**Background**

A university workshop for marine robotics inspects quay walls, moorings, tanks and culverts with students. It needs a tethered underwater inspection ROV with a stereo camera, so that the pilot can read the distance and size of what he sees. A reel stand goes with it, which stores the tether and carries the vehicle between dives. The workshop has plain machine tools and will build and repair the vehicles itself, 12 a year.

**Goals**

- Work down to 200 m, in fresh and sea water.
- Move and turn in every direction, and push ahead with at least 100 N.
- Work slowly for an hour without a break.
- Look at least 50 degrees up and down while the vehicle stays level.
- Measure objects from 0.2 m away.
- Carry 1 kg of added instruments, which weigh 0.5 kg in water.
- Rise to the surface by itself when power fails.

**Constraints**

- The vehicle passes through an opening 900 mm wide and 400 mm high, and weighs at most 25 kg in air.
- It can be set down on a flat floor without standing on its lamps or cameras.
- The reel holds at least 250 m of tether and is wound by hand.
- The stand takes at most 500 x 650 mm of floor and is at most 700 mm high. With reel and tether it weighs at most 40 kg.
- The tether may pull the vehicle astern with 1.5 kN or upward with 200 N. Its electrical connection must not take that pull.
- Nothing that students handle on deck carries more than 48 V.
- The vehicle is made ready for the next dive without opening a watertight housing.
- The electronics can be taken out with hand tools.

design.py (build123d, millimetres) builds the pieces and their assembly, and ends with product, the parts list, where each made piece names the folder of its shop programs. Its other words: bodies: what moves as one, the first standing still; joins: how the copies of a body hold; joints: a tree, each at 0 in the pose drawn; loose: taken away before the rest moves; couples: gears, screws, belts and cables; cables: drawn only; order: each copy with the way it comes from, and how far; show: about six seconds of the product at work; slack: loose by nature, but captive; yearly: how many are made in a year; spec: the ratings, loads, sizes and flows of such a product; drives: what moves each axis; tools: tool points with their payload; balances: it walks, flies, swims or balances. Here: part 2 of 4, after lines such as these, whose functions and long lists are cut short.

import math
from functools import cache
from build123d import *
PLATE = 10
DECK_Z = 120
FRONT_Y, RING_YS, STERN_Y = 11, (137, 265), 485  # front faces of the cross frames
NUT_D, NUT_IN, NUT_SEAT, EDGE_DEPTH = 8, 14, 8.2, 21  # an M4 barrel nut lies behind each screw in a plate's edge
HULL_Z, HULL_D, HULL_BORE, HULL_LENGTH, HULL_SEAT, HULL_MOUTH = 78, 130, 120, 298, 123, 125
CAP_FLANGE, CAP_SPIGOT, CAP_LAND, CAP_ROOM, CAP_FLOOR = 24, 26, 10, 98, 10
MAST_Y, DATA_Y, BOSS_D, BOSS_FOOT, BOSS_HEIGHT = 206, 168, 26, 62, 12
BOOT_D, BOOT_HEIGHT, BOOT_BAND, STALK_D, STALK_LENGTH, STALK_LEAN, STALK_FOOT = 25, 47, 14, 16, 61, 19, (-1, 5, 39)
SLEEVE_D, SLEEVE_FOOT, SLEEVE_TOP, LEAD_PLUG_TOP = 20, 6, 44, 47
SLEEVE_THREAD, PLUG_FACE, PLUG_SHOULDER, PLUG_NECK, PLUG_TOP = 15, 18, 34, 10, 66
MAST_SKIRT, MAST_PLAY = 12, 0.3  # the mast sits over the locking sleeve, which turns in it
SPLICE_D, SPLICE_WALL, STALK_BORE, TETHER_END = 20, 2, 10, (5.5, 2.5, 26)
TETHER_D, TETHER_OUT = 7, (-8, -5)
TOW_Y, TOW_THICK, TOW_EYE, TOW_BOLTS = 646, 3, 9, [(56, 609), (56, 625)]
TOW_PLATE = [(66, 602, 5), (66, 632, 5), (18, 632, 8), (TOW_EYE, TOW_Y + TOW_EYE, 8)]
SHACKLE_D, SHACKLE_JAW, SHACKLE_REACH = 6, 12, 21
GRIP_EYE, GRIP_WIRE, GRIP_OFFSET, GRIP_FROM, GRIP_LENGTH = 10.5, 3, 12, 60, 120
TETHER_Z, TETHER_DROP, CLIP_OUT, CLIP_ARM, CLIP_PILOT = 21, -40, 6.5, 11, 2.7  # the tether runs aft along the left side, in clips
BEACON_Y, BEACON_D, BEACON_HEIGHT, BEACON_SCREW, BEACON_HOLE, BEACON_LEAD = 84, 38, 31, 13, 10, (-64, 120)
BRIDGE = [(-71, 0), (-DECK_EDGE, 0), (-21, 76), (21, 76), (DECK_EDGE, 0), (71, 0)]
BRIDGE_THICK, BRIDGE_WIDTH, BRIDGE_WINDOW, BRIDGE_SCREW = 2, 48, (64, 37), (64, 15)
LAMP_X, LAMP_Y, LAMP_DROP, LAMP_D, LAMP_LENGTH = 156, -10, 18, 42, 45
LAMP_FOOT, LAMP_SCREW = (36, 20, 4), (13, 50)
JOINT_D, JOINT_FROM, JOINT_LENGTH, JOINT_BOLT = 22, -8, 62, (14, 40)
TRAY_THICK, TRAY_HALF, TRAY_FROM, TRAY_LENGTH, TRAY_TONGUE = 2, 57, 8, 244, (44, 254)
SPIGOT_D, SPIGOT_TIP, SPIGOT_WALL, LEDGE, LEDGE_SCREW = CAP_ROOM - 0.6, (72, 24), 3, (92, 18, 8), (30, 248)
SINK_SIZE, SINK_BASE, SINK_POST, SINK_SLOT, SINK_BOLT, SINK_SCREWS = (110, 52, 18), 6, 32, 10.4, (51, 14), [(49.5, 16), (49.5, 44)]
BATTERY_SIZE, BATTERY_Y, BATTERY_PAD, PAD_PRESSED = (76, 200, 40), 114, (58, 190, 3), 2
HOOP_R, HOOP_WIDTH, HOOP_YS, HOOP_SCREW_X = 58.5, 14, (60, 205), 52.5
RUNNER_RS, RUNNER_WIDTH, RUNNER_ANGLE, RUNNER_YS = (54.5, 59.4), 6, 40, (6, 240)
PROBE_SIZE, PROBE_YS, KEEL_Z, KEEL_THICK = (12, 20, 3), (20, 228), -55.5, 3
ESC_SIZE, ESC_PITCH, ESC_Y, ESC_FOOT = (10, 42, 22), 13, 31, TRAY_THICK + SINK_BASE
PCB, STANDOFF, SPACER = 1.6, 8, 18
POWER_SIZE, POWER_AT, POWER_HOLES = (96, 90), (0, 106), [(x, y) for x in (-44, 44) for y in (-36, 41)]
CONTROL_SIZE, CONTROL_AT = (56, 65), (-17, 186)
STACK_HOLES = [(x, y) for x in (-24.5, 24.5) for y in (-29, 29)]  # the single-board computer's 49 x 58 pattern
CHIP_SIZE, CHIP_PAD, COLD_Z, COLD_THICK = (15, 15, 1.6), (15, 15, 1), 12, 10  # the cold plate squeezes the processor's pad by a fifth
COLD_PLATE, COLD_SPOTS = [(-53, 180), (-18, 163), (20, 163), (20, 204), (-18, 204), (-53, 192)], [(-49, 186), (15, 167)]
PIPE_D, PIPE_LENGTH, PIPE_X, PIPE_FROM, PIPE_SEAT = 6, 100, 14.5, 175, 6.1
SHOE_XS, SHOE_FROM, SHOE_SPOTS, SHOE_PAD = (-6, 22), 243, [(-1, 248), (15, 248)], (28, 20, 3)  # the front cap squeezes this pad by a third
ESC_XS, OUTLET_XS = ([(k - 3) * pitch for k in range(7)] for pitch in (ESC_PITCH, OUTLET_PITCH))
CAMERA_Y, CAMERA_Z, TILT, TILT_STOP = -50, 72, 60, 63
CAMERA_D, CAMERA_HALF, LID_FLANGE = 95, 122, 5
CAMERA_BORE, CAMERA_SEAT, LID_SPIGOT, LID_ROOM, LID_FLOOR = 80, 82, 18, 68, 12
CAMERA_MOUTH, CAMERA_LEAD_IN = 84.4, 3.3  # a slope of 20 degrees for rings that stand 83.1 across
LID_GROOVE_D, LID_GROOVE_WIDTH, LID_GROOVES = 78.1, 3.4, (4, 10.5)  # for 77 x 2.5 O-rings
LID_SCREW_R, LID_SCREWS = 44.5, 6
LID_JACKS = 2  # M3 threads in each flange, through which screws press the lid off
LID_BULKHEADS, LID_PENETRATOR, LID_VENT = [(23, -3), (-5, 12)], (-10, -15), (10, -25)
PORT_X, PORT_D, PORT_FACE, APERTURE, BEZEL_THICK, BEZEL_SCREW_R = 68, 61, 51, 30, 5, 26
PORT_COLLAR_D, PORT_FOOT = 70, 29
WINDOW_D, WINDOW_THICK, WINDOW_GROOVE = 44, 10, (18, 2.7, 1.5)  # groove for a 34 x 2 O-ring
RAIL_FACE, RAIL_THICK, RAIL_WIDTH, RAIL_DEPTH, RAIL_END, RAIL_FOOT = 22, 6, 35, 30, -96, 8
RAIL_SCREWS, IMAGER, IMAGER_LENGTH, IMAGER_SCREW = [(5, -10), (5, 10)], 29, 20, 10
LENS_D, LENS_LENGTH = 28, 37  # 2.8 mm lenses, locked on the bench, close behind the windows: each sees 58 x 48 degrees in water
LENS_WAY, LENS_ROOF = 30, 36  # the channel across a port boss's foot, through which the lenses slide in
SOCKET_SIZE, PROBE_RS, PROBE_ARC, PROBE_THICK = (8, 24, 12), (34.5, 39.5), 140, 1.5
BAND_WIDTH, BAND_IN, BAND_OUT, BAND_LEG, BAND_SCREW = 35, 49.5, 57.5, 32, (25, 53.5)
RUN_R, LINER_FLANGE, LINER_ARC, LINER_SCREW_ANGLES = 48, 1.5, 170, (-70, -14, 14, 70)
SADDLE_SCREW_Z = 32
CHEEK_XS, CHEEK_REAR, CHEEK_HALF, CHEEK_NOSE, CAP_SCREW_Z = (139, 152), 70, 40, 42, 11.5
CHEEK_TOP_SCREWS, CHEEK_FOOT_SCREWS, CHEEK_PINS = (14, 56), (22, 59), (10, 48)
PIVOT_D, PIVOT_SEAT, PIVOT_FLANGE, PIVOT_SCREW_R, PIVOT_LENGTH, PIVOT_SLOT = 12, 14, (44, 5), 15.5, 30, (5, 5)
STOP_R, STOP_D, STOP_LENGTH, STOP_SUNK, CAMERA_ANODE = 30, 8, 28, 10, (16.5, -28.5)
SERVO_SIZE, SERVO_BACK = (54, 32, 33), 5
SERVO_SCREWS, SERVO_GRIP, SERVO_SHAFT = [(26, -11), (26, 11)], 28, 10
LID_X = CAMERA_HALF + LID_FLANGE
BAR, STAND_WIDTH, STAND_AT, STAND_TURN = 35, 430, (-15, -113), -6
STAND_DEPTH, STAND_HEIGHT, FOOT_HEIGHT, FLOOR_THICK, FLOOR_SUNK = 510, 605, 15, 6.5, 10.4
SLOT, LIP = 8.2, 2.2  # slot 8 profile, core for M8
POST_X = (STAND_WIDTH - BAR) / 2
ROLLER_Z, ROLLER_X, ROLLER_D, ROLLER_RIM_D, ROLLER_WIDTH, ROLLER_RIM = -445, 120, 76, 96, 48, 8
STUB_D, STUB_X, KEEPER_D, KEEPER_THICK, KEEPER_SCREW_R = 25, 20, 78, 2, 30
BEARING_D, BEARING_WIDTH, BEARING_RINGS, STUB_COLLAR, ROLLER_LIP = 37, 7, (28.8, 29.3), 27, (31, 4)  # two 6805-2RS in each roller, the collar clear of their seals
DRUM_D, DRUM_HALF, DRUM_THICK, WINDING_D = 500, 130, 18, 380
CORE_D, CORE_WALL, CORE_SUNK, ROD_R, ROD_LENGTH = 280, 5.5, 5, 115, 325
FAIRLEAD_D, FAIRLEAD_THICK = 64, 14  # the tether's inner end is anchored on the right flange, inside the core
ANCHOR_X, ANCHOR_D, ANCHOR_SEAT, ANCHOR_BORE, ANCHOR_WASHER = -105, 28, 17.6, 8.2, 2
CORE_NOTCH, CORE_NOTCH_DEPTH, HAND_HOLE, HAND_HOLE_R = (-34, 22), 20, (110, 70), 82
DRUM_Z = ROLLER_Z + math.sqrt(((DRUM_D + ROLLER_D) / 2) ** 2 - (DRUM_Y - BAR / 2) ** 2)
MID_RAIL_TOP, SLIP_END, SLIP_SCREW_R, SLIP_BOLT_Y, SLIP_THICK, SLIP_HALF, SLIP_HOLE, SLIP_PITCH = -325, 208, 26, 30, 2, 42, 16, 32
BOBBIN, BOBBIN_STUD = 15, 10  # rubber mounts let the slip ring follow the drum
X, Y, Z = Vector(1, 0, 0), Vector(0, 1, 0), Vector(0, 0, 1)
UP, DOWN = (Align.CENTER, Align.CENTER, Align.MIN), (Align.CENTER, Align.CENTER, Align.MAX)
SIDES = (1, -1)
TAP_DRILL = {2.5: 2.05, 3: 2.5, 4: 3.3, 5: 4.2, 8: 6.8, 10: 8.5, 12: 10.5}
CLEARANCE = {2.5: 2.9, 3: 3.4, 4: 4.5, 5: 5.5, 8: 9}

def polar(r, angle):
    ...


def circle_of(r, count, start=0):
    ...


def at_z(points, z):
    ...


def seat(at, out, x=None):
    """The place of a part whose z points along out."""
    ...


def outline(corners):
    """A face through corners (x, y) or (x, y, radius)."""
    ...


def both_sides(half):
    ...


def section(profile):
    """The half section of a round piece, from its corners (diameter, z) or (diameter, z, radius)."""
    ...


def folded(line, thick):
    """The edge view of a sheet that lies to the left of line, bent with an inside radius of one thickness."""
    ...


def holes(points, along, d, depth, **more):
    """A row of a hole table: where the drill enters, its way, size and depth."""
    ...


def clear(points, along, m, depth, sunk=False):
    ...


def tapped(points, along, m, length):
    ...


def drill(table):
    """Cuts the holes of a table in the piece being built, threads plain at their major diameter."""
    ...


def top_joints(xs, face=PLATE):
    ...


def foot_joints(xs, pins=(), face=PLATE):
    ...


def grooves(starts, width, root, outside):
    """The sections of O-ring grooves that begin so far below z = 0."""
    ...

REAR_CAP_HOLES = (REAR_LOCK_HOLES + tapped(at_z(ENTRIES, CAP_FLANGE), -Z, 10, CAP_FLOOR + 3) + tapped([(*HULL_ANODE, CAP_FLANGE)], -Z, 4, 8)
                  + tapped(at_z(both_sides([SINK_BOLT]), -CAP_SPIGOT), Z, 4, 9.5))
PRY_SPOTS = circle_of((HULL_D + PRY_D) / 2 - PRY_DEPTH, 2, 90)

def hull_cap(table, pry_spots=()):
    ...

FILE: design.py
def make_rear_cap():
    return hull_cap(REAR_CAP_HOLES, PRY_SPOTS)


TETHER_BOSS = [(BOSS_D, 0), (BOSS_D, BOSS_HEIGHT - 0.5), (BOSS_D - 1, BOSS_HEIGHT)]


def make_tether_boss():
    with BuildPart() as boss:
        revolve(section([*TETHER_BOSS, (12, BOSS_HEIGHT), (12, 0)]), Axis.Z)  # M12 x 1.5, for a bulkhead connector or a penetrator
    return boss.part


TETHER_IN = Vector(TETHER_END)
TETHER_WAY = (Vector(*TETHER_OUT, BOOT_HEIGHT) - TETHER_IN).normalized()
STALK = Pos(STALK_FOOT) * Rot(-4, -STALK_LEAN, 0)


def splice_room():
    """The chamber in the mast's boot, and the bore of the stalk, into which the soldered cores are pushed back"""
    with BuildPart(mode=Mode.PRIVATE) as room:
        with Locations((0, 0, SPLICE_WALL)):
            Cylinder(SPLICE_D / 2, BOOT_HEIGHT - 2 * SPLICE_WALL, align=UP)
        with Locations(STALK * Pos(0, 0, STALK_LENGTH)):
            Cylinder(STALK_BORE / 2, STALK_LENGTH - SPLICE_WALL, align=DOWN)
    return room.part


def make_tether_mast():
    """The potting shell of the splice between tether and plug; it stands on z = 0, the top of the locking sleeve.
    The sleeve takes side loads in the socket, and jacks the plug off as it is unscrewed."""
    waist, socket = BOOT_D - 1, SLEEVE_D + MAST_PLAY
    with BuildPart() as mast:
        revolve(section([(0, MAST_PLAY), (socket, MAST_PLAY), (socket, -MAST_SKIRT), (BOOT_D, -MAST_SKIRT, 1), (BOOT_D, SPLICE_WALL),
                         (waist, 2 * SPLICE_WALL), (waist, BOOT_HEIGHT - BOOT_BAND), (BOOT_D, BOOT_HEIGHT - BOOT_BAND), (BOOT_D, BOOT_HEIGHT, 2),
                         (0, BOOT_HEIGHT)]), Axis.Z)
        with Locations(STALK):
            Cylinder(STALK_D / 2, STALK_LENGTH, align=UP)
        fillet(mast.faces().sort_by(Axis.Z)[-1].edges(), 2)
        with Locations(STALK * Pos(STALK_D / 2, 0, STALK_LENGTH / 3)):
            Box(6, 4, 4)  # a lug for a tie
        add(splice_room(), mode=Mode.SUBTRACT)
        Cylinder(PLUG_NECK / 2 + 0.1, 2 * SPLICE_WALL, align=UP, mode=Mode.SUBTRACT)
        with Locations(seat(TETHER_IN, TETHER_WAY)):
            Cylinder(TETHER_D / 2 + 0.15, BOOT_HEIGHT, align=UP, mode=Mode.SUBTRACT)
    return mast.part


def make_splice_potting():
    """Polyurethane, poured down the stalk. It bonds to 20 of the plug's neck and 21 of the tether's jacket, both roughened and primed"""
    with BuildPart() as resin:
        add(splice_room())
        Cylinder(PLUG_NECK / 2, PLUG_TOP - SLEEVE_TOP, align=UP, mode=Mode.SUBTRACT)
        with Locations(seat(TETHER_IN, TETHER_WAY)):
            Cylinder(TETHER_D / 2, BOOT_HEIGHT, align=UP, mode=Mode.SUBTRACT)
    return resin.part


def make_tow_plate():
    with BuildPart() as plate:
        with BuildSketch():
            add(outline(both_sides(TOW_PLATE)))
            with Locations(*both_sides(TOW_BOLTS)):
                Circle(CLEARANCE[5] / 2, mode=Mode.SUBTRACT)
            with Locations((0, TOW_Y)):
                Circle(SHACKLE_D / 2 + 0.25, mode=Mode.SUBTRACT)
        extrude(amount=TOW_THICK)
    return plate.part


SHACKLE_HALF = (SHACKLE_JAW + SHACKLE_D) / 2


def make_shackle():
    """Its pin lies along z, and its bow points along y."""
    with BuildPart() as shackle:
        with BuildLine(Plane.YZ) as bow:
            Line((SHACKLE_D / 2, SHACKLE_HALF), (SHACKLE_REACH, SHACKLE_HALF))
            ThreePointArc((SHACKLE_REACH, SHACKLE_HALF), (SHACKLE_REACH + SHACKLE_HALF, 0), (SHACKLE_REACH, -SHACKLE_HALF))
            Line((SHACKLE_REACH, -SHACKLE_HALF), (SHACKLE_D / 2, -SHACKLE_HALF))
        with BuildSketch(Plane(bow.line @ 0, z_dir=bow.line % 0)):
            Circle(SHACKLE_D / 2 - 0.1)
        sweep()
        with Locations(*[(0, 0, s * SHACKLE_HALF) for s in SIDES]):
            Cylinder(SHACKLE_D, SHACKLE_D)
        Hole(SHACKLE_D / 2)
        Cylinder(SHACKLE_D / 2 + 0.1, SHACKLE_JAW, align=UP, mode=Mode.SUBTRACT)
    return shackle.part


def make_shackle_pin():
    """Its collar stands on z = 0."""
    with BuildPart() as pin:
        revolve(section([(0, -2 * SHACKLE_D - SHACKLE_JAW), (SHACKLE_D, -2 * SHACKLE_D - SHACKLE_JAW), (SHACKLE_D, 0), (9, 0), (9, 2), (0, 2)]), Axis.Z)
        with BuildSketch(Plane.YZ):
            with Locations((0, 5.5)):
                Circle(4.5)
                Circle(1.2, mode=Mode.SUBTRACT)
        extrude(amount=1.5, both=True)
    return pin.part


def make_cable_grip():
    """A wire stocking under an offset eye. It closes on 120 of the tether as it is pulled; its mesh is drawn as a sleeve"""
    with BuildPart() as grip:
        with Locations(Plane.XZ):
            Torus(GRIP_EYE, GRIP_WIRE / 2)
        neck, shoulder = Vector(0, 0, -GRIP_EYE), Vector(TETHER_D / 2 + 2 - GRIP_OFFSET, 0, -GRIP_FROM - 6)
        with Locations(seat(neck, shoulder - neck)):
            Cylinder(GRIP_WIRE / 2 - 0.2, (shoulder - neck).length, align=UP)
        with Locations((-GRIP_OFFSET, 0, -GRIP_FROM)):
            Cylinder(TETHER_D / 2 + 1.5, GRIP_LENGTH, align=DOWN)
            Cylinder(TETHER_D / 2, GRIP_LENGTH, align=DOWN, mode=Mode.SUBTRACT)
    return grip.part


def make_tether_clip():
    """It stands on z = 0 with its screw at the origin; the tether lies along x and snaps in from above."""
    with BuildPart() as clip:
        with BuildSketch(Plane.YZ):
            with Locations((-CLIP_ARM / 2 + 1, 1.5)):
                Rectangle(CLIP_ARM + 8, 3)
            with Locations((-CLIP_ARM, CLIP_OUT)):
                Circle(TETHER_D / 2 + 2)
                Circle(TETHER_D / 2, mode=Mode.SUBTRACT)
                Rectangle(0.8 * TETHER_D, TETHER_D, align=(Align.CENTER, Align.MIN), mode=Mode.SUBTRACT)
        extrude(amount=5, both=True)
        Hole(1.9)
    return clip.part


def make_beacon_bracket():
    foot, top = Vector(BRIDGE[4][0], 0, BRIDGE[4][1]), Vector(BRIDGE[3][0], 0, BRIDGE[3][1])
    with BuildPart() as bracket:
        extrude(Plane.XZ * folded(BRIDGE, BRIDGE_THICK), BRIDGE_WIDTH / 2, both=True)
        for side in SIDES:
            with BuildSketch(Plane(((foot + top) / 2).rotate(Axis.Z, 90 - side * 90), x_dir=(top - foot).rotate(Axis.Z, 90 - side * 90),
                                   z_dir=Y.cross(top - foot).rotate(Axis.Z, 90 - side * 90))):
                RectangleRounded(*BRIDGE_WINDOW, 4)
            extrude(amount=2 * BRIDGE_THICK, both=True, mode=Mode.SUBTRACT)
        with GridLocations(2 * BRIDGE_SCREW[0], 2 * BRIDGE_SCREW[1], 2, 2):
            Hole(CLEARANCE[4] / 2, 2 * BRIDGE_THICK)
        with Locations((0, 0, top.Z)):
            Hole(BEACON_HOLE / 2, 2 * BRIDGE_THICK)
            with GridLocations(0, 2 * BEACON_SCREW, 1, 2):
                Hole(CLEARANCE[3] / 2, 2 * BRIDGE_THICK)
    return bracket.part


def make_beacon():
    with BuildPart() as beacon:
        revolve(section([(0, -5), (8, -5), (8, 0), (BEACON_D, 0, 1.5), (BEACON_D, BEACON_HEIGHT, 3), (30, BEACON_HEIGHT), (30, BEACON_HEIGHT - 0.4),
                         (0, BEACON_HEIGHT - 0.4)]), Axis.Z)
        with GridLocations(0, 2 * BEACON_SCREW, 1, 2):
            Cylinder(1.5, 6, align=UP, mode=Mode.SUBTRACT)
    return beacon.part


def make_lamp():
    with BuildPart() as lamp:
        revolve(section([(0, -4), (29, -4), (29, -1.5), (33, 0), (LAMP_D, 0, 1.5), (LAMP_D, 6 - LAMP_LENGTH), (30, -LAMP_LENGTH), (10, -LAMP_LENGTH),
                         (8, -LAMP_LENGTH - 6), (0, -LAMP_LENGTH - 6)]), Axis.Z)
        split(bisect_by=Plane((0, LAMP_DROP, 0), z_dir=-Y))
        with BuildSketch(Plane.XZ.offset(-LAMP_DROP)):
            with Locations((0, -LAMP_LENGTH)):
                RectangleRounded(*LAMP_FOOT[:2], 4)
            with Locations((0, -LAMP_SCREW[1])), GridLocations(2 * LAMP_SCREW[0], 0, 2, 1):
                Circle(CLEARANCE[4] / 2, mode=Mode.SUBTRACT)
        extrude(amount=LAMP_FOOT[2])
    return lamp.part


def make_lamp_face():
    with BuildPart() as face:
        Cylinder(14.5, 2, align=UP)
        with Locations((0, 0, 2)), GridLocations(4, 4, 5, 5):
            Box(3, 3, 0.5, align=UP)
    return face.part


def make_cable_joint():
    """A moulded inline joint, along z, with a lug that lies on x = -JOINT_D / 2."""
    lug_z, lug_y = JOINT_BOLT[0] - JOINT_FROM, JOINT_BOLT[1] - PLATE - JOINT_D / 2
    with BuildPart() as joint:
        revolve(section([(0, 0), (10, 0), (JOINT_D - 3, 12), (JOINT_D - 3, 38), (JOINT_D, 38), (JOINT_D, JOINT_LENGTH - 5), (12, JOINT_LENGTH),
                         (0, JOINT_LENGTH)]), Axis.Z)
        with BuildSketch(Plane((-JOINT_D / 2, 0, lug_z), x_dir=Y, z_dir=X)):
            with Locations((lug_y / 2, 0)):
                SlotCenterToCenter(lug_y, 12)
            with Locations((lug_y, 0)):
                Circle(CLEARANCE[4] / 2, mode=Mode.SUBTRACT)
        extrude(amount=3)
    return joint.part


def gland_body(thread, length, flats, height):
    """A threaded shank under a hexagon, with the groove of its face seal."""
    with BuildPart(mode=Mode.PRIVATE) as body:
        with BuildSketch():
            RegularPolygon(flats / 2, 6, major_radius=False)
        extrude(amount=height)
        Cylinder(thread / 2, length, align=DOWN)
        revolve(section([(thread + 0.8, 0), (thread + 4.8, 0), (thread + 4.8, 1.15), (thread + 0.8, 1.15)]), Axis.Z, mode=Mode.SUBTRACT)
    return body.part


def make_penetrator(thread=10, flats=16):
    with BuildPart() as bolt:
        add(gland_body(thread, 12, flats, 8))
        Cylinder(thread / 2 + 0.3, 16, align=UP)
        Hole(3.6, 16)
    return bolt.part


def make_plug_in(knob_d, knob_top):
    """A unit that screws into a penetrator's hole: kill switch, relief valve, vent plug or depth sensor."""
    with BuildPart() as unit:
        add(gland_body(10, 12, 16, 6))
        with Locations((0, 0, 6)):
            Cylinder(knob_d / 2, knob_top - 6, align=UP)
        chamfer(unit.faces().sort_by(Axis.Z)[-1].edges(), 1)
    return unit.part


def make_bulkhead():
    with BuildPart() as bulkhead:
        add(gland_body(12, BOSS_HEIGHT, 18, SLEEVE_FOOT))
        with Locations((0, 0, SLEEVE_FOOT)):
            Cylinder(SLEEVE_THREAD / 2, PLUG_FACE - SLEEVE_FOOT, align=UP)
    return bulkhead.part


def make_locking_sleeve():
    with BuildPart() as sleeve:
        revolve(section([(SLEEVE_THREAD, SLEEVE_FOOT + 1), (SLEEVE_D, SLEEVE_FOOT + 1), (SLEEVE_D, SLEEVE_TOP - 1), (SLEEVE_D - 2, SLEEVE_TOP),
                         (10.4, SLEEVE_TOP),
                         (10.4, PLUG_SHOULDER), (SLEEVE_THREAD, PLUG_SHOULDER)]), Axis.Z)
        with Locations((0, 0, SLEEVE_TOP)), PolarLocations(SLEEVE_D / 2, 12):
            Cylinder(1.1, 19, align=DOWN, mode=Mode.SUBTRACT)
    return sleeve.part


PLUG_BODY = [(0, PLUG_FACE), (SLEEVE_THREAD - 1.5, PLUG_FACE), (SLEEVE_THREAD - 1.5, PLUG_SHOULDER), (PLUG_NECK, PLUG_SHOULDER)]


def make_cable_plug(top=PLUG_TOP):
    with BuildPart() as plug:
        revolve(section([*PLUG_BODY, (PLUG_NECK, top), (0, top)]), Axis.Z)
    return plug.part


def make_blanking_plug():
    with BuildPart() as plug:
        revolve(section([*PLUG_BODY, (PLUG_NECK, SLEEVE_TOP), (8.4, 98), (10.2, 100), (10.2, 106, 2), (0, 106)]), Axis.Z)
    return plug.part


def make_anode():
    with BuildPart() as anode:
        with BuildSketch():
            RegularPolygon(6.5, 6, major_radius=False)
        extrude(amount=6)
        Cylinder(2, 5, align=DOWN)
    return anode.part


# ================================================================ electronics
STANDOFF_SPOTS = [(POWER_AT[0] + x, POWER_AT[1] + y) for x, y in POWER_HOLES] + [(CONTROL_AT[0] + x, CONTROL_AT[1] + y) for x, y in STACK_HOLES]
HOOP_SPOTS, SINK_SPOTS, LEDGE_SPOTS = both_sides([(HOOP_SCREW_X, y) for y in HOOP_YS]), both_sides(SINK_SCREWS), both_sides([LEDGE_SCREW])
TRAY_HOLES = holes(at_z(STANDOFF_SPOTS + COLD_SPOTS, TRAY_THICK), -Z, 4.2, TRAY_THICK + 0.5)
TRAY = [(TRAY_HALF, TRAY_FROM, 3), (TRAY_HALF, TRAY_LENGTH, 3), (TRAY_TONGUE[0], TRAY_LENGTH, 2), (*TRAY_TONGUE, 5)]


def tray_face():
    with BuildSketch(mode=Mode.PRIVATE) as face:
        add(outline(both_sides(TRAY)))
        with Locations(*HOOP_SPOTS, *SINK_SPOTS, *LEDGE_SPOTS, *SHOE_SPOTS):
            Circle(CLEARANCE[3] / 2, mode=Mode.SUBTRACT)
    return face.sketch


def make_tray():
    with BuildPart() as tray:
        extrude(tray_face(), TRAY_THICK)
        drill(TRAY_HOLES)
    return tray.part


SINK_TOP = TRAY_THICK + SINK_SIZE[2]
SINK_BOLT_HOLES = clear([(x, SINK_POST, z) for x, z in both_sides([SINK_BOLT])], -Y, 4, SINK_POST)
SINK_TRAY_HOLES = tapped(at_z(SINK_SPOTS, TRAY_THICK), Z, 3, 7)


def make_heat_sink():
    """The speed controllers stand in its slots. It is bolted to the rear cap over heat paste, and carries the tray"""
    with BuildPart() as sink:
        with Locations((0, SINK_SIZE[1] / 2, TRAY_THICK)):
            Box(*SINK_SIZE, align=UP)
        with BuildSketch(Plane.XY.offset(ESC_FOOT)):
            with Locations((0, SINK_SIZE[1] / 2)), GridLocations(ESC_PITCH, 0, len(ESC_XS), 1):
                Rectangle(SINK_SLOT, SINK_SIZE[1])
            with Locations(*both_sides([(SINK_SIZE[0] / 2, SINK_POST)])):
                Rectangle(SINK_SIZE[0] - 2 * ESC_XS[-1], SINK_SIZE[1], align=(Align.CENTER, Align.MIN))
        extrude(amount=SINK_TOP - ESC_FOOT, mode=Mode.SUBTRACT)
        drill(SINK_BOLT_HOLES + SINK_TRAY_HOLES)
    return sink.part


def make_tray_spigot():
    """It carries the tray's front end in the front cap; its cone finds the cap's bore as the tray slides in."""
    tip_d, length = SPIGOT_TIP
    outside = [(SPIGOT_D, 0), (SPIGOT_D, length / 3), (tip_d, length)]
    with BuildPart() as spigot:
        revolve(seat((0, TRAY_TONGUE[1], 0), Y, X) * section([*outside, *[(d - 2 * SPIGOT_WALL, z) for d, z in outside[::-1]]]), Axis.Y)
        with Locations((0, LEDGE_SCREW[1] + 3, 0)):
            Box(*LEDGE, align=DOWN)
        with Locations(*LEDGE_SPOTS):
            Hole(2, 6.5)  # for M3 heat-set inserts
        with Locations(*SHOE_SPOTS):
            Hole(3.25, LEDGE[2])  # for the heads of the heat shoe's screws
    return spigot.part


COLD_TOP, PIPE_Z = COLD_Z + COLD_THICK, COLD_Z + COLD_THICK / 2
COLD_FRONT = max(y for _, y in COLD_PLATE)
SHOE_FACE = HULL_LENGTH - CAP_SPIGOT + CAP_FLANGE - CAP_FLOOR - PAD_PRESSED
COLD_PLATE_HOLES = clear(at_z(COLD_SPOTS, COLD_TOP), -Z, 2.5, COLD_THICK) + holes([(PIPE_X, COLD_FRONT, PIPE_Z)], -Y, PIPE_SEAT, COLD_FRONT - PIPE_FROM + 1)
SHOE_SCREW_HOLES = tapped(at_z(SHOE_SPOTS, TRAY_THICK), Z, 3, 7)
SHOE_HOLES = SHOE_SCREW_HOLES + holes([(PIPE_X, SHOE_FROM, PIPE_Z)], Y, PIPE_SEAT, PIPE_FROM + PIPE_LENGTH - SHOE_FROM + 1)


def make_cold_plate():
    """It lies on two standoffs over the computer's processor, and hands its heat to the heat pipe"""
    with BuildPart() as plate:
        extrude(Plane.XY.offset(COLD_Z) * outline(COLD_PLATE), COLD_THICK)
        drill(COLD_PLATE_HOLES)
    return plate.part


def make_heat_shoe():
    """It takes the heat pipe's far end, and presses its pad on the front cap's floor as the tray goes home"""
    with BuildPart() as shoe:
        with Locations((SHOE_XS[0], SHOE_FROM, TRAY_THICK)):
            Box(SHOE_XS[1] - SHOE_XS[0], SHOE_FACE - SHOE_FROM, COLD_TOP - TRAY_THICK, align=Align.MIN)
        drill(SHOE_HOLES)
    return shoe.part


BATTERY_FOOT = -PAD_PRESSED - BATTERY_SIZE[2]  # the cradle presses the battery a third into its pad


def make_battery_cradle():
    """Two hoops hold the battery; the tray slides on the runners, so that no metal meets the bore; the keel carries the leak probes"""
    (inner, outer), (rear, front) = RUNNER_RS, RUNNER_YS
    with BuildSketch(mode=Mode.PRIVATE) as hoop:
        Circle(HOOP_R)
        Rectangle(2 * HOOP_R, -KEEL_Z, align=(Align.CENTER, Align.MAX), mode=Mode.INTERSECT)
        add(outline(both_sides([(BATTERY_SIZE[0] / 2 + 0.5, 0), (BATTERY_SIZE[0] / 2 + 0.5, BATTERY_FOOT, 8)])), mode=Mode.SUBTRACT)
        with Locations((0, BATTERY_FOOT - 7)), GridLocations(20, 0, 2, 1):
            SlotOverall(16, 6, mode=Mode.SUBTRACT)
    runner = outline([(inner, rear), (outer - 3, rear), (outer, rear + 10), (outer, front - 10), (outer - 3, front), (inner, front)])
    with BuildPart() as cradle:
        for y in HOOP_YS:
            extrude(Plane.XZ.offset(-y) * hoop.sketch, HOOP_WIDTH / 2, both=True)
        for side in SIDES:
            sweep_angle = math.degrees(RUNNER_WIDTH / outer)
            revolve(Rot(0, 90 + side * RUNNER_ANGLE - sweep_angle / 2, 0) * runner, Axis.Y, sweep_angle)
        with Locations((0, sum(PROBE_YS) / 2, KEEL_Z)):
            Box(PROBE_SIZE[0], PROBE_YS[1] - PROBE_YS[0] + PROBE_SIZE[1], KEEL_THICK, align=UP)
        with Locations(*HOOP_SPOTS):
            Hole(2, 7.5)  # for M3 heat-set inserts
    return cradle.part

def board(size, spots):
    with BuildPart() as laminate:
        with BuildSketch():
            RectangleRounded(*size, 3)
            with Locations(*spots):
                Circle(1.35, mode=Mode.SUBTRACT)
        extrude(amount=PCB)
    return laminate.part


def make_power_board():
    return board(POWER_SIZE, POWER_HOLES)


def make_control_board():
    return board(CONTROL_SIZE, STACK_HOLES)


def make_computer():
    with BuildPart() as computer:
        with BuildSketch():
            with Locations((0, 10)):
                RectangleRounded(CONTROL_SIZE[0], 85, 3)
            with Locations(*STACK_HOLES):
                Circle(1.35, mode=Mode.SUBTRACT)
        extrude(amount=PCB)
        with Locations((0, 0, PCB)):
            Box(*CHIP_SIZE, align=UP)  # processor
            with Locations((0, 43)), GridLocations(18, 0, 3, 1):
                Box(15, 19, 14, align=UP)  # network and USB sockets
    return computer.part


def make_unit(size, edge=1.5):
    """A potted or shrink-wrapped unit, standing on z = 0."""
    with BuildPart() as unit:
        Box(*size, align=UP)
        fillet(unit.edges().filter_by(Axis.Y), edge)
    return unit.part


def make_spacer():
    with BuildPart() as spacer:
        with BuildSketch():
            RegularPolygon(2.5, 6, major_radius=False)
        extrude(amount=SPACER)
        Cylinder(1.25, 6, align=DOWN)
        with Locations((0, 0, SPACER)):
            Hole(1.25, 7)
    return spacer.part


# ================================================================ camera
LID_SPOTS = circle_of(LID_SCREW_R, LID_SCREWS, 30)
CAMERA_SEAT_LINE = [(CAMERA_MOUTH, 0), (CAMERA_SEAT, CAMERA_LEAD_IN), (CAMERA_SEAT, LID_SPIGOT + 1), (CAMERA_BORE, LID_SPIGOT + 1)]
CAMERA_TUBE_HOLES = [hole for s in SIDES for hole in tapped(at_z(LID_SPOTS, s * CAMERA_HALF), Z * -s, 3, 8.5)]


def make_camera_tube():
    with BuildPart() as tube:
        revolve(section([(CAMERA_D, -CAMERA_HALF), *[(d, z - CAMERA_HALF) for d, z in CAMERA_SEAT_LINE],
                         *[(d, CAMERA_HALF - z) for d, z in CAMERA_SEAT_LINE[::-1]], (CAMERA_D, CAMERA_HALF)]), Axis.Z)
        with Locations(*[seat((-PORT_FOOT, 0, s * PORT_X), -X) for s in SIDES]):
            Cylinder(PORT_COLLAR_D / 2 + 0.1, CAMERA_D / 2, align=UP, mode=Mode.SUBTRACT)
        drill(CAMERA_TUBE_HOLES)
    return tube.part


WINDOW_SEAT = PORT_FACE - WINDOW_THICK
PORT_BOSS = [(PORT_COLLAR_D - 1, PORT_FOOT), (PORT_COLLAR_D, PORT_FOOT + 0.5), (PORT_COLLAR_D, CAMERA_D / 2), (PORT_D + 3, PORT_FACE - 1),
             (PORT_D, PORT_FACE)]
PORT_POCKET = [(WINDOW_D + 1.4, PORT_FACE), (WINDOW_D + 0.4, PORT_FACE - 0.5), (WINDOW_D + 0.4, WINDOW_SEAT), (APERTURE, WINDOW_SEAT),
               (APERTURE, PORT_FOOT)]
BEZEL_SPOTS = circle_of(BEZEL_SCREW_R, 4)
PORT_BOSS_HOLES = tapped(at_z(BEZEL_SPOTS, PORT_FACE), -Z, 3, 8.5)


def make_port_boss():
    r, width, depth = WINDOW_GROOVE
    with BuildPart() as boss:
        revolve(section([*PORT_BOSS, *PORT_POCKET]), Axis.Z)
        with BuildSketch(Plane.XY.offset(WINDOW_SEAT)):
            Circle(r + width / 2)
            Circle(r - width / 2, mode=Mode.SUBTRACT)
        extrude(amount=-depth, mode=Mode.SUBTRACT)
        with Locations((0, 0, PORT_FOOT)):
            Box(2 * PORT_COLLAR_D, LENS_WAY, LENS_ROOF - PORT_FOOT, align=UP, mode=Mode.SUBTRACT)
        drill(PORT_BOSS_HOLES)
    return boss.part


WINDOW = [(WINDOW_D - 0.8, 0), (WINDOW_D, 0.4), (WINDOW_D, WINDOW_THICK - 0.4), (WINDOW_D - 0.8, WINDOW_THICK)]
BEZEL = [(PORT_D, 0), (PORT_D, BEZEL_THICK - 0.4), (PORT_D - 0.8, BEZEL_THICK)]
BEZEL_BORE = [(41, BEZEL_THICK), (36, BEZEL_THICK - 2.5), (36, 0)]
BEZEL_HOLES = clear(at_z(BEZEL_SPOTS, BEZEL_THICK), -Z, 3, BEZEL_THICK, sunk=True)


def make_window():
    with BuildPart() as window:
        revolve(section([(0, 0), *WINDOW, (0, WINDOW_THICK)]), Axis.Z)
    return window.part


def make_bezel():
    with BuildPart() as bezel:
        revolve(section([*BEZEL, *BEZEL_BORE]), Axis.Z)
        drill(BEZEL_HOLES)
    return bezel.part


LID = [(CAMERA_SEAT - 1.1, -LID_SPIGOT), (CAMERA_SEAT - 0.1, 1.5 - LID_SPIGOT), (CAMERA_SEAT - 0.1, 0), (CAMERA_D, 0),
       (CAMERA_D, LID_FLANGE - 0.4), (CAMERA_D - 0.8, LID_FLANGE)]
LID_POCKET = [(LID_ROOM + 1, -LID_SPIGOT), (LID_ROOM, 0.5 - LID_SPIGOT), (LID_ROOM, LID_FLANGE - LID_FLOOR), (0, LID_FLANGE - LID_FLOOR)]
LID_SCREW_HOLES = clear(at_z(LID_SPOTS, LID_FLANGE), -Z, 3, LID_FLANGE)
LID_FLANGE_HOLES = LID_SCREW_HOLES + tapped(at_z(circle_of(LID_SCREW_R, LID_JACKS), LID_FLANGE), -Z, 3, LID_FLANGE + 1)
PIVOT_SPOTS = circle_of(PIVOT_SCREW_R, 3)
CONNECTOR_LID_HOLES = (LID_FLANGE_HOLES + tapped(at_z(LID_BULKHEADS, LID_FLANGE), -Z, 12, LID_FLOOR + 3)
                       + tapped(at_z([LID_PENETRATOR, LID_VENT], LID_FLANGE), -Z, 10, LID_FLOOR + 3))
PIVOT_LID_HOLES = (LID_FLANGE_HOLES + tapped(at_z([*PIVOT_SPOTS, CAMERA_ANODE], LID_FLANGE), -Z, 4, 8.5)
                   + holes([(STOP_R, 0, LID_FLANGE)], -Z, STOP_D, STOP_SUNK)
                   + tapped(at_z(RAIL_SCREWS, -LID_SPIGOT), Z, 4, 9.5))
PIVOT_PILOT = (16, 2)
LID_PILOT = [(PIVOT_PILOT[0] + 0.8, LID_FLANGE), (PIVOT_PILOT[0], LID_FLANGE - 0.4), (PIVOT_PILOT[0], LID_FLANGE - PIVOT_PILOT[1] - 0.5),
             (0, LID_FLANGE - PIVOT_PILOT[1] - 0.5)]


def lid(inside, table):
    with BuildPart() as cap:
        revolve(section([*LID, *inside]), Axis.Z)
        for groove in grooves(LID_GROOVES, LID_GROOVE_WIDTH, LID_GROOVE_D, CAMERA_SEAT):
            revolve(groove, Axis.Z, mode=Mode.SUBTRACT)
        drill(table)
    return cap.part


def make_connector_lid():
    return lid([(0, LID_FLANGE), *LID_POCKET[::-1]], CONNECTOR_LID_HOLES)


def make_pivot_lid():
    return lid([*LID_PILOT, (0, -LID_SPIGOT)], PIVOT_LID_HOLES)


PIVOT_SHOULDER = CHEEK_XS[0] - LID_X - 1.2
CLIP_Z, CLIP_GROOVE = CHEEK_XS[0] + PLATE - LID_X + 0.3, (9, 1.15)  # for a DIN 6799 clip
PIVOT = [(PIVOT_PILOT[0] - 0.85, -PIVOT_PILOT[1]), (PIVOT_PILOT[0] - 0.05, 0.4 - PIVOT_PILOT[1]), (PIVOT_PILOT[0] - 0.05, 0), (PIVOT_FLANGE[0], 0),
         PIVOT_FLANGE, (PIVOT_D + 6, PIVOT_FLANGE[1]), (PIVOT_D + 6, PIVOT_SHOULDER), (PIVOT_D - 0.03, PIVOT_SHOULDER),
         (PIVOT_D - 0.03, PIVOT_LENGTH - 0.5), (PIVOT_D - 1.03, PIVOT_LENGTH)]
PIVOT_HOLES = clear(at_z(PIVOT_SPOTS, PIVOT_FLANGE[1]), -Z, 4, PIVOT_FLANGE[1])


def make_pivot():
    with BuildPart() as pivot:
        revolve(section([(0, -PIVOT_PILOT[1]), *PIVOT, (0, PIVOT_LENGTH)]), Axis.Z)
        revolve(grooves([-CLIP_Z - CLIP_GROOVE[1]], CLIP_GROOVE[1], CLIP_GROOVE[0], PIVOT_D)[0], Axis.Z, mode=Mode.SUBTRACT)
        with Locations((0, 0, PIVOT_LENGTH)):
            Box(2 * PIVOT_D, *PIVOT_SLOT, align=DOWN, mode=Mode.SUBTRACT)
        drill(PIVOT_HOLES)
    return pivot.part


RAIL_X = CAMERA_HALF - LID_SPIGOT
RAIL_BACK = RAIL_FACE + RAIL_THICK
IMAGER_SPOTS = [(-IMAGER_SCREW, -IMAGER_SCREW), (IMAGER_SCREW, IMAGER_SCREW), (IMAGER_SCREW, -IMAGER_SCREW)]
RAIL_FOOT_HOLES = clear([(RAIL_X, y, z) for y, z in RAIL_SCREWS], -X, 4, RAIL_FOOT)
RAIL_IMAGER_HOLES = clear([(s * PORT_X + x, RAIL_BACK, z) for s in SIDES for x, z in IMAGER_SPOTS], -Y, 3, RAIL_THICK)


def make_camera_rail():
    with BuildPart() as rail:
        extrude(outline([(RAIL_END, RAIL_FACE), (RAIL_X - RAIL_FOOT, RAIL_FACE), (RAIL_X - RAIL_FOOT, RAIL_BACK - RAIL_DEPTH),
                         (RAIL_X, RAIL_BACK - RAIL_DEPTH), (RAIL_X, RAIL_BACK), (RAIL_END, RAIL_BACK)]), RAIL_WIDTH / 2, both=True)
        drill(RAIL_FOOT_HOLES + RAIL_IMAGER_HOLES)
    return rail.part


def make_imager():
    with BuildPart() as imager:
        Box(IMAGER, IMAGER, IMAGER_LENGTH, align=UP)
        chamfer(imager.edges().filter_by(Axis.Z), 1.5)
        with Locations(*IMAGER_SPOTS):
            Hole(1.5, 6)
        with Locations((0, 0, IMAGER_LENGTH)):
            Hole(12.7, 5)  # CS-mount, 1 inch x 32
    return imager.part


def make_lens():
    with BuildPart() as lens:
        with BuildSketch(Plane.XZ):
            with BuildLine():
                crown, rim = (0, LENS_LENGTH - 1), (9, LENS_LENGTH - 3.5)
                Polyline(crown, (0, -4), (12.7, -4), (12.7, 0), (LENS_D / 2, 0), (LENS_D / 2, LENS_LENGTH), (11, LENS_LENGTH), rim)
                RadiusArc(rim, crown, -17.5)
            make_face()
        revolve(axis=Axis.Z)
    return lens.part


def make_bilge_strip():
    """A leak probe on the pivot lid; some of its arc lies at the bottom of the bore at every tilt"""
    with BuildPart() as strip:
        revolve(Rot(0, 0, -90 - PROBE_ARC / 2) * section([(2 * PROBE_RS[0], 0), (2 * PROBE_RS[1], 0), (2 * PROBE_RS[1], PROBE_THICK),
                                                          (2 * PROBE_RS[0], PROBE_THICK)]), Axis.Z, PROBE_ARC)
    return strip.part


LINER_SPOTS = [polar((BAND_IN + BAND_OUT) / 2, 180 + angle) for angle in LINER_SCREW_ANGLES]
BAND_SPOTS = [(BAND_SCREW[0], s * BAND_SCREW[1]) for s in SIDES]
BAND_HOLES = [hole for s in SIDES for hole in tapped(at_z(LINER_SPOTS, s * BAND_WIDTH / 2), Z * -s, 2.5,
                                                     6) + tapped(at_z(BAND_SPOTS, s * BAND_WIDTH / 2), Z * -s, 3, 7.5)]


def make_band():
    with BuildPart() as band:
        with BuildSketch():
            for r, mode in ((BAND_OUT, Mode.ADD), (BAND_IN, Mode.SUBTRACT)):
                Circle(r, mode=mode)
                Rectangle(BAND_OUT, 2 * r, align=(Align.MIN, Align.CENTER), mode=mode)
            split(bisect_by=Plane((BAND_LEG, 0, 0), z_dir=-X))
        extrude(amount=BAND_WIDTH / 2, both=True)
        drill(BAND_HOLES)
    return band.part


def make_band_liner():
    length = BAND_WIDTH / 2 - 0.5
    with BuildPart() as liner:
        revolve(Rot(0, 0, 180 - LINER_ARC / 2) * section([(2 * RUN_R, -length), (2 * BAND_IN - 0.1, -length), (2 * BAND_IN - 0.1, 0),
                                                          (2 * BAND_OUT, 0),
                                                         (2 * BAND_OUT, LINER_FLANGE), (2 * RUN_R, LINER_FLANGE)]), Axis.Z, LINER_ARC)
        with Locations(*LINER_SPOTS):
            Hole(CLEARANCE[2.5] / 2, 2 * LINER_FLANGE)
    return liner.part


SADDLE_BACK = FRONT_Y - CAMERA_Y
SADDLE_HOLES = clear(at_z(BAND_SPOTS, PLATE), -Z, 3, PLATE) + tapped([(SADDLE_BACK, s * SADDLE_SCREW_Z, PLATE / 2) for s in SIDES], -X, 4, 17)


def make_saddle():
    with BuildPart() as saddle:
        with BuildSketch():
            add(outline([(16, -58, 2), (34, -58, 6), (SADDLE_BACK, -40), (SADDLE_BACK, 40), (34, 58, 6), (16, 58, 2)]))
            Circle(RUN_R, mode=Mode.SUBTRACT)
        extrude(amount=PLATE)
        drill(SADDLE_HOLES)
    return saddle.part


CHEEK_HOLES = (top_joints(CHEEK_TOP_SCREWS) + foot_joints(CHEEK_FOOT_SCREWS, CHEEK_PINS)
               + tapped([(CAMERA_Y, CAMERA_Z + s * CAP_SCREW_Z, PLATE / 2) for s in SIDES], X, 4, 14.5))
SERVO_HOLES = tapped([(CAMERA_Y + y, CAMERA_Z + z, PLATE) for y, z in SERVO_SCREWS], -Z, 3, PLATE + 1)
CHEEK_CAP_HOLES = [hole for x, way in ((-CHEEK_NOSE, X), (0, -X))
                   for hole in clear([(x, s * CAP_SCREW_Z, PLATE / 2) for s in SIDES], way, 4, CHEEK_NOSE / 2)]
STOP_SLOT = STOP_D + 3


def cheek_face():
    with BuildSketch(mode=Mode.PRIVATE) as face:
        add(outline([(CAMERA_Y, CAMERA_Z - CHEEK_HALF), (2, PLATE), (CHEEK_REAR, PLATE), (CHEEK_REAR, DECK_Z), (-28, DECK_Z, 20),
                     (CAMERA_Y, CAMERA_Z + CHEEK_HALF)]))
        with Locations((CAMERA_Y, CAMERA_Z)):
            Circle(PIVOT_SEAT / 2, mode=Mode.SUBTRACT)
        with Locations((32, 66)):
            RectangleRounded(46, 56, 12, mode=Mode.SUBTRACT)
    return face.sketch


def make_inner_cheek():
    arc = TILT_STOP - math.degrees((STOP_SLOT - STOP_D) / 2 / STOP_R)
    with BuildPart() as cheek:
        with BuildSketch():
            add(cheek_face())
            with BuildLine(mode=Mode.PRIVATE) as track:
                CenterArc((CAMERA_Y, CAMERA_Z), STOP_R, -arc, 2 * arc)
            SlotArc(track.wire(), STOP_SLOT, mode=Mode.SUBTRACT)  # the stop pin's slot
        extrude(amount=PLATE)
        drill(CHEEK_HOLES)
    return cheek.part


def make_outer_cheek():
    with BuildPart() as cheek:
        extrude(cheek_face(), PLATE)
        drill(CHEEK_HOLES + SERVO_HOLES)
    return cheek.part


def make_cheek_cap():
    with BuildPart() as cap:
        with BuildSketch():
            add(outline([(0, -CHEEK_HALF), (0, CHEEK_HALF), (-CHEEK_NOSE, 25, 10), (-CHEEK_NOSE, -25, 10)]))
            Circle(PIVOT_SEAT / 2, mode=Mode.SUBTRACT)
        extrude(amount=PLATE)
        drill(CHEEK_CAP_HOLES)
    return cap.part


def make_servo():
    with BuildPart() as case:
        with BuildSketch():
            with Locations((SERVO_BACK, 0)):
                RectangleRounded(*SERVO_SIZE[:2], 1.5)
        extrude(amount=SERVO_SIZE[2])
        Cylinder(PIVOT_SEAT / 2 - 0.5, 3, align=DOWN)  # loose in the cheek: the servo centres on the pivot before it is screwed fast
        Hole(SERVO_SHAFT / 2 + 0.03, 10)
        with Locations(*at_z(SERVO_SCREWS, SERVO_SIZE[2])):
            CounterBoreHole(CLEARANCE[3] / 2, 3.1, SERVO_SIZE[2] - SERVO_GRIP)
    return case.part


def make_servo_output():
    face = LID_X + PIVOT_LENGTH + 0.6 - CHEEK_XS[1] - PLATE
    tip = face - PIVOT_SLOT[1]
    with BuildPart() as output:
        revolve(section([(0, tip), (SERVO_SHAFT - 1, tip), (SERVO_SHAFT, tip + 0.5), (SERVO_SHAFT, 9.9), (0, 9.9)]), Axis.Z)
        with Locations((0, 0, face)), GridLocations(0, PIVOT_SLOT[0] - 0.06 + 4, 1, 2):
            Box(2 * SERVO_SHAFT, 4, 10, align=DOWN, mode=Mode.SUBTRACT)
    return output.part


# ================================================================ reel stand
POST_LENGTH, RAIL_LENGTH = STAND_HEIGHT - 2 * BAR, STAND_DEPTH - 2 * BAR
SLOT_HALF = [(SLOT / 2, BAR / 2), (SLOT / 2, BAR / 2 - LIP), (8.5, BAR / 2 - LIP), (8.5, 11.5), (4.2, 6.5)]
CROSS_BAR_HOLES = clear([(s * POST_X, 0, BAR / 2) for s in SIDES], -Z, 8, BAR) + holes([(s * POST_X, -BAR / 2, 0) for s in SIDES], Y, 6.5, BAR + 0.5)


def core_threads(length, depth):
    return [hole for s in SIDES for hole in tapped([(s * length / 2, 0, 0)], X * -s, 8, depth)]


POST_HOLES = (core_threads(POST_LENGTH, 21) + holes([(ROLLER_Z + STAND_HEIGHT / 2, 0, BAR / 2)], -Z, 6.5, BAR + 0.5)
              + holes([(MID_RAIL_TOP + (STAND_HEIGHT - BAR) / 2, -BAR / 2, 0)], Y, 6.5, BAR + 0.5))
SIDE_RAIL_HOLES = core_threads(RAIL_LENGTH, 16)


@cache
def profile_face():
    with BuildSketch(mode=Mode.PRIVATE) as face:
        RectangleRounded(BAR, BAR, 1.5)
        with PolarLocations(0, 4):
            add(outline(both_sides(SLOT_HALF)), mode=Mode.SUBTRACT)
        Circle(TAP_DRILL[8] / 2, mode=Mode.SUBTRACT)
        with GridLocations(26, 26, 2, 2):
            RectangleRounded(5, 5, 1, mode=Mode.SUBTRACT)
    return face.sketch


def profile_bar(length, table):
    with BuildPart() as bar:
        extrude(Plane.YZ * profile_face(), length / 2, both=True)
        drill(table)
    return bar.part


def make_cross_bar():
    return profile_bar(STAND_WIDTH, CROSS_BAR_HOLES)


def make_post():
    return profile_bar(POST_LENGTH, POST_HOLES)


def make_side_rail():
    return profile_bar(RAIL_LENGTH, SIDE_RAIL_HOLES)


def make_floor():
    with BuildPart() as floor:
        with BuildSketch():
            RectangleRounded(STAND_WIDTH - 2 * (BAR - FLOOR_SUNK), RAIL_LENGTH + 2 * FLOOR_SUNK, 14)
        extrude(amount=FLOOR_THICK)
    return floor.part


ROLLER = [(ROLLER_RIM_D - 2, 0), (ROLLER_RIM_D, 1), (ROLLER_RIM_D, ROLLER_RIM), (ROLLER_D, ROLLER_RIM), (ROLLER_D, ROLLER_WIDTH - ROLLER_RIM),
          (ROLLER_RIM_D, ROLLER_WIDTH - ROLLER_RIM), (ROLLER_RIM_D, ROLLER_WIDTH - 1), (ROLLER_RIM_D - 2, ROLLER_WIDTH)]
BEARING_ZS = (0, ROLLER_WIDTH - ROLLER_LIP[1] - BEARING_WIDTH)
ROLLER_BORE = [(BEARING_D + 1, 0), (BEARING_D, 0.5), (BEARING_D, ROLLER_WIDTH - ROLLER_LIP[1]), (ROLLER_LIP[0], ROLLER_WIDTH - ROLLER_LIP[1]),
               (ROLLER_LIP[0], ROLLER_WIDTH)]
KEEPER_SPOTS = circle_of(KEEPER_SCREW_R, 4, 45)
ROLLER_HOLES = tapped(at_z(KEEPER_SPOTS, 0), Z, 3, 9.5)


def make_roller():
    with BuildPart() as roller:
        revolve(section([*ROLLER, *ROLLER_BORE[::-1]]), Axis.Z)
        drill(ROLLER_HOLES)
    return roller.part


def make_roller_keeper():
    with BuildPart() as keeper:
        with BuildSketch():
            Circle(KEEPER_D / 2)
            Circle(ROLLER_LIP[0] / 2, mode=Mode.SUBTRACT)
            with Locations(*KEEPER_SPOTS):
                Circle(CLEARANCE[3] / 2, mode=Mode.SUBTRACT)
        extrude(amount=KEEPER_THICK)
    return keeper.part


STUB_FOOT, STUB_PLAIN, STUB_SEAT = POST_X - BAR / 2, STUB_D - 0.2, STUB_D + 0.01  # the bearings' seats are k5
COLLAR_FROM, COLLAR_TO = ROLLER_X + BEARING_WIDTH, ROLLER_X + BEARING_ZS[1]  # the inner rings bear on the collar, the outer ones on keeper and lip
STUB = [(STUB_PLAIN - 2, STUB_X), (STUB_PLAIN, STUB_X + 1), (STUB_PLAIN, ROLLER_X - 1), (STUB_SEAT, ROLLER_X), (STUB_SEAT, COLLAR_FROM),
        (STUB_COLLAR, COLLAR_FROM), (STUB_COLLAR, COLLAR_TO), (STUB_SEAT, COLLAR_TO), (STUB_SEAT, COLLAR_TO + BEARING_WIDTH),
        (STUB_PLAIN, COLLAR_TO + BEARING_WIDTH + 1), (STUB_PLAIN, STUB_FOOT - 0.5), (STUB_PLAIN - 1, STUB_FOOT)]
STUB_HOLES = tapped([(0, 0, STUB_FOOT)], -Z, 8, 16)


def make_roller_stub():
    with BuildPart() as stub:
        revolve(section([(0, STUB_X), *STUB, (0, STUB_FOOT)]), Axis.Z)
        drill(STUB_HOLES)
    return stub.part


ROD_SPOTS, SLIP_SPOTS = circle_of(ROD_R, 4, 45), circle_of(SLIP_SCREW_R, 3, 90)
FAIRLEAD_X, FAIRLEAD_R = (CORE_D - FAIRLEAD_D) / 2, (FAIRLEAD_D + TETHER_D) / 2  # the fairlead's rim lies flush with the core's outside
ANCHOR_SPOTS = [(FAIRLEAD_X, 0), (ANCHOR_X, GRIP_OFFSET - FAIRLEAD_R)]
DRUM_FLANGE_HOLES = (clear(at_z(ROD_SPOTS, 0), Z, 8, DRUM_THICK) + holes(at_z(ANCHOR_SPOTS, 0), Z, ANCHOR_BORE, DRUM_THICK + 0.5)
                     + holes(at_z(SLIP_SPOTS, 0), Z, 2, DRUM_THICK + 0.5))
CORE_GROOVE = (CORE_D / 2 + 1.7, CORE_D / 2 - CORE_WALL - 1.7)
FAIRLEAD = [(FAIRLEAD_D - 1, 0), (FAIRLEAD_D, 0.5), (FAIRLEAD_D, FAIRLEAD_THICK - 0.5), (FAIRLEAD_D - 1, FAIRLEAD_THICK)]
ANCHOR_SHOULDER, ANCHOR_TOP = ((FAIRLEAD_THICK + s * GRIP_WIRE) / 2 for s in (-1, 1))
ANCHOR_BUSH = [(ANCHOR_D, 0), (ANCHOR_D, ANCHOR_SHOULDER), (ANCHOR_SEAT, ANCHOR_SHOULDER), (ANCHOR_SEAT, ANCHOR_TOP - 0.3)]


def make_drum_flange():
    with BuildPart() as flange:
        Cylinder(DRUM_D / 2, DRUM_THICK, align=UP)
        Hole(10)
        with BuildSketch():
            Circle(CORE_GROOVE[0])
            Circle(CORE_GROOVE[1], mode=Mode.SUBTRACT)
        extrude(amount=CORE_SUNK, mode=Mode.SUBTRACT)
        with BuildSketch():
            with GridLocations(0, 2 * HAND_HOLE_R, 1, 2):
                SlotOverall(*HAND_HOLE)  # hands reach the grip and the slip ring's joint through these
        extrude(amount=DRUM_THICK, mode=Mode.SUBTRACT)
        drill(DRUM_FLANGE_HOLES)
    return flange.part


def make_drum_core():
    with BuildPart() as core:
        with BuildSketch():
            Circle(CORE_D / 2)
            Circle(CORE_D / 2 - CORE_WALL, mode=Mode.SUBTRACT)
        extrude(amount=DRUM_HALF + CORE_SUNK, both=True)
        with Locations((CORE_D / 2, sum(CORE_NOTCH) / 2, DRUM_HALF + CORE_SUNK)):
            Box(FAIRLEAD_D, CORE_NOTCH[1] - CORE_NOTCH[0], CORE_NOTCH_DEPTH, align=DOWN, mode=Mode.SUBTRACT)  # for fairlead and tether
    return core.part


def make_fairlead():
    """It turns the tether's inner end from the core toward its grip, on a bend of five diameters"""
    with BuildPart() as fairlead:
        revolve(section([*FAIRLEAD, (ANCHOR_BORE, FAIRLEAD_THICK), (ANCHOR_BORE, 0)]), Axis.Z)
    return fairlead.part


def make_anchor_bush():
    """It fills the eye of the drum's grip, which a washer clamps on its shoulder"""
    with BuildPart() as bush:
        revolve(section([*ANCHOR_BUSH, (ANCHOR_BORE, ANCHOR_BUSH[-1][1]), (ANCHOR_BORE, 0)]), Axis.Z)
    return bush.part


def make_tether_winding():
    turns = int(2 * DRUM_HALF / TETHER_D)
    half, r = turns * TETHER_D / 2, WINDING_D / 2
    with BuildPart() as winding:
        with BuildSketch(Plane.XZ):
            with BuildLine():
                Polyline((r - 2, half), (CORE_D / 2, half), (CORE_D / 2, -half), (r - 2, -half))
                for z in (k * TETHER_D - half for k in range(turns)):
                    ThreePointArc((r - 2, z), (r, z + TETHER_D / 2), (r - 2, z + TETHER_D))
            make_face()
        revolve(axis=Axis.Z)
    return winding.part


SLIP_FOOT = DRUM_HALF + DRUM_THICK
SLIP_LENGTH = SLIP_END - SLIP_FOOT - BOBBIN
SLIP_OUTLET = SLIP_LENGTH + BOBBIN + 12
SLIP_AXIS = DRUM_Z - MID_RAIL_TOP
SLIP_BRACKET = [(SLIP_END, SLIP_AXIS + 22), (SLIP_END, SLIP_THICK), (POST_X - 14, SLIP_THICK)]


def make_slip_ring_rotor():
    with BuildPart() as rotor:
        revolve(section([(0, -DRUM_THICK), (19.6, -DRUM_THICK), (19.6, 0), (64, 0), (64, 4), (20, 4), (20, 16), (26, 16), (26, SLIP_LENGTH - 13),
                         (0, SLIP_LENGTH - 13)]), Axis.Z)
        with Locations(*at_z(SLIP_SPOTS, 4)):
            CounterSinkHole(1.6, 3, 4, 90)
    return rotor.part


def make_slip_ring_stator():
    with BuildPart() as stator:
        revolve(section([(20.06, 4.5), (36, 4.5), (36, SLIP_LENGTH - 12), (44, SLIP_LENGTH - 12), (44, SLIP_LENGTH), (11, SLIP_LENGTH),
                         (9, SLIP_OUTLET),
                         (0, SLIP_OUTLET), (0, SLIP_LENGTH - 12.9), (26.4, SLIP_LENGTH - 12.9), (26.4, 15.9), (20.06, 15.9)]), Axis.Z)
        with Locations((0, 0, SLIP_LENGTH)), GridLocations(SLIP_PITCH, 0, 2, 1):
            Hole(2, BOBBIN_STUD + 1)
    return stator.part


def make_bobbin():
    with BuildPart() as bobbin:
        Cylinder(BOBBIN / 2, BOBBIN, align=UP)
        Cylinder(2, BOBBIN_STUD, align=DOWN)
        with Locations((0, 0, BOBBIN)):
            Hole(2, 5)
    return bobbin.part


def make_slip_ring_bracket():
    with BuildPart() as bracket:
        extrude(Plane.XZ * folded(SLIP_BRACKET, SLIP_THICK), SLIP_HALF, both=True)
        with Locations((POST_X, 0, 0)), GridLocations(0, 2 * SLIP_BOLT_Y, 1, 2):
            Hole(CLEARANCE[8] / 2, 2 * SLIP_THICK)
        with Locations(seat((SLIP_END, 0, SLIP_AXIS), X, Y)):
            Hole(SLIP_HOLE / 2, 2 * SLIP_THICK)
            with GridLocations(SLIP_PITCH, 0, 2, 1):
                Hole(CLEARANCE[4] / 2, 2 * SLIP_THICK)
    return bracket.part


def make_slot_nut():
    with BuildPart() as nut:
        extrude(Plane.YZ * outline(both_sides([(7.8, 0), (7.8, -3.4), (5.2, -6.5)])), 10, both=True)
        Hole(4)
    return nut.part


def make_stand_foot():
    with BuildPart() as foot:
        revolve(section([(8.4, 0), (34, 0), (31, -FOOT_HEIGHT, 2), (22, -FOOT_HEIGHT), (22, -7), (8.4, -7)]), Axis.Z)
    return foot.part


# ================================================================ standard parts
KEY = {2.5: 2, 3: 2.5, 4: 3, 5: 4, 8: 6}
SMALL_KEY = {2.5: 1.5, 3: 2, 4: 2.5, 5: 3, 8: 5}
FLATS = {4: 7, 5: 8, 8: 13}


def screw_body(m, length, head, under, key, top):
    """A screw from the corners of its head, with a hexagon socket."""
    with BuildPart() as screw:
        revolve(section([(0, -length), (0.8 * m, -length), (m, 0.1 * m - length), (m, under), *head, (0, top)]), Axis.Z)
        with BuildSketch(Plane.XY.offset(top)):
            RegularPolygon(key / 2, 6, major_radius=False)
        extrude(amount=-0.4 * m, mode=Mode.SUBTRACT)
    return screw.part


@cache
def cap_screw(m, length):
    d = {2.5: 4.5, 3: 5.5, 4: 7, 5: 8.5}[m]
    return screw_body(m, length, [(d, 0), (d, 0.9 * m), (0.9 * d, m)], 0, KEY[m], m)


@cache
def button_screw(m, length):
    d, h = {2.5: (4.7, 1.4), 3: (5.7, 1.65), 4: (7.6, 2.2), 8: (14, 4.4)}[m]
    return screw_body(m, length, [(d, 0), (d, 0.15 * h), (0.82 * d, 0.6 * h), (0.5 * d, h)], 0, SMALL_KEY[m] * 0.98, h)


@cache
def sunk_screw(m, length):
    return screw_body(m, length, [(2.24 * m, 0)], -0.62 * m, SMALL_KEY[m], 0)


@cache
def hex_bolt(length):
    with BuildPart() as bolt:
        with BuildSketch():
            RegularPolygon(FLATS[8] / 2, 6, major_radius=False)
        extrude(amount=5.3)
        revolve(section([(0, 0), (8, 0), (8, 0.6 - length), (6.8, -length), (0, -length)]), Axis.Z)
    return bolt.part


@cache
def lock_nut(m):
    body, height = {4: (3.2, 5), 5: (4.7, 6.2), 8: (6.8, 9.2)}[m]
    with BuildPart() as nut:
        with BuildSketch():
            RegularPolygon(FLATS[m] / 2, 6, major_radius=False)
        extrude(amount=body)
        Cylinder(0.45 * FLATS[m], height, align=UP)
        Hole(m / 2)
    return nut.part


@cache
def sleeve(bore, outside, low, high):
    with BuildPart() as ring:
        revolve(section([(bore, low), (outside, low), (outside, high), (bore, high)]), Axis.Z)
    return ring.part


@cache
def dowel(d, length):
    with BuildPart() as pin:
        Cylinder(d / 2, length, align=UP)
        chamfer(pin.edges().filter_by(GeomType.CIRCLE), d / 10)
    return pin.part


@cache
def o_ring(bore, cord):
    with BuildPart() as ring:
        Torus((bore + cord) / 2, cord / 2)
    return ring.part


def make_set_screw():
    return screw_body(3, 3, [], 0, 1.5, 0)


def make_wood_screw():
    with BuildPart() as screw:
        revolve(section([(0, -16), (3, -12.4), (3, -1.5), (6, 0), (0, 0)]), Axis.Z)
    return screw.part


def make_tapping_screw():
    with BuildPart() as screw:
        revolve(section([(0, -13), (0.7, -13), (3.5, -10.2), (3.5, 0), (6.6, 0), (6.6, 1.7), (4.5, 2.9), (0, 2.9)]), Axis.Z)
    return screw.part


def make_barrel_nut():
    """Its thread lies along x, and so does the slot that turns it to the screw."""
    with BuildPart() as nut:
        Cylinder(NUT_D / 2, NUT_D)
        Cylinder(2, NUT_D + 1, rotation=(0, 90, 0), mode=Mode.SUBTRACT)
        with Locations((0, 0, NUT_D / 2)):
            Box(NUT_D + 1, 1, 1, align=DOWN, mode=Mode.SUBTRACT)
    return nut.part


def make_e_clip():
    with BuildPart() as clip:
        with BuildSketch():
            Circle(9.25)
            Circle(CLIP_GROOVE[0] / 2, mode=Mode.SUBTRACT)
            Rectangle(10, 7.65, align=(Align.MIN, Align.CENTER), mode=Mode.SUBTRACT)
        extrude(amount=1.1)
    return clip.part


# ================================================================ where each copy stands
TOP = STAND_HEIGHT + FOOT_HEIGHT
ROV = Pos(0, 0, TOP)
STAND = Pos(*STAND_AT, TOP) * Rot(0, 0, STAND_TURN)
CAMERA = ROV * Pos(0, CAMERA_Y, CAMERA_Z)
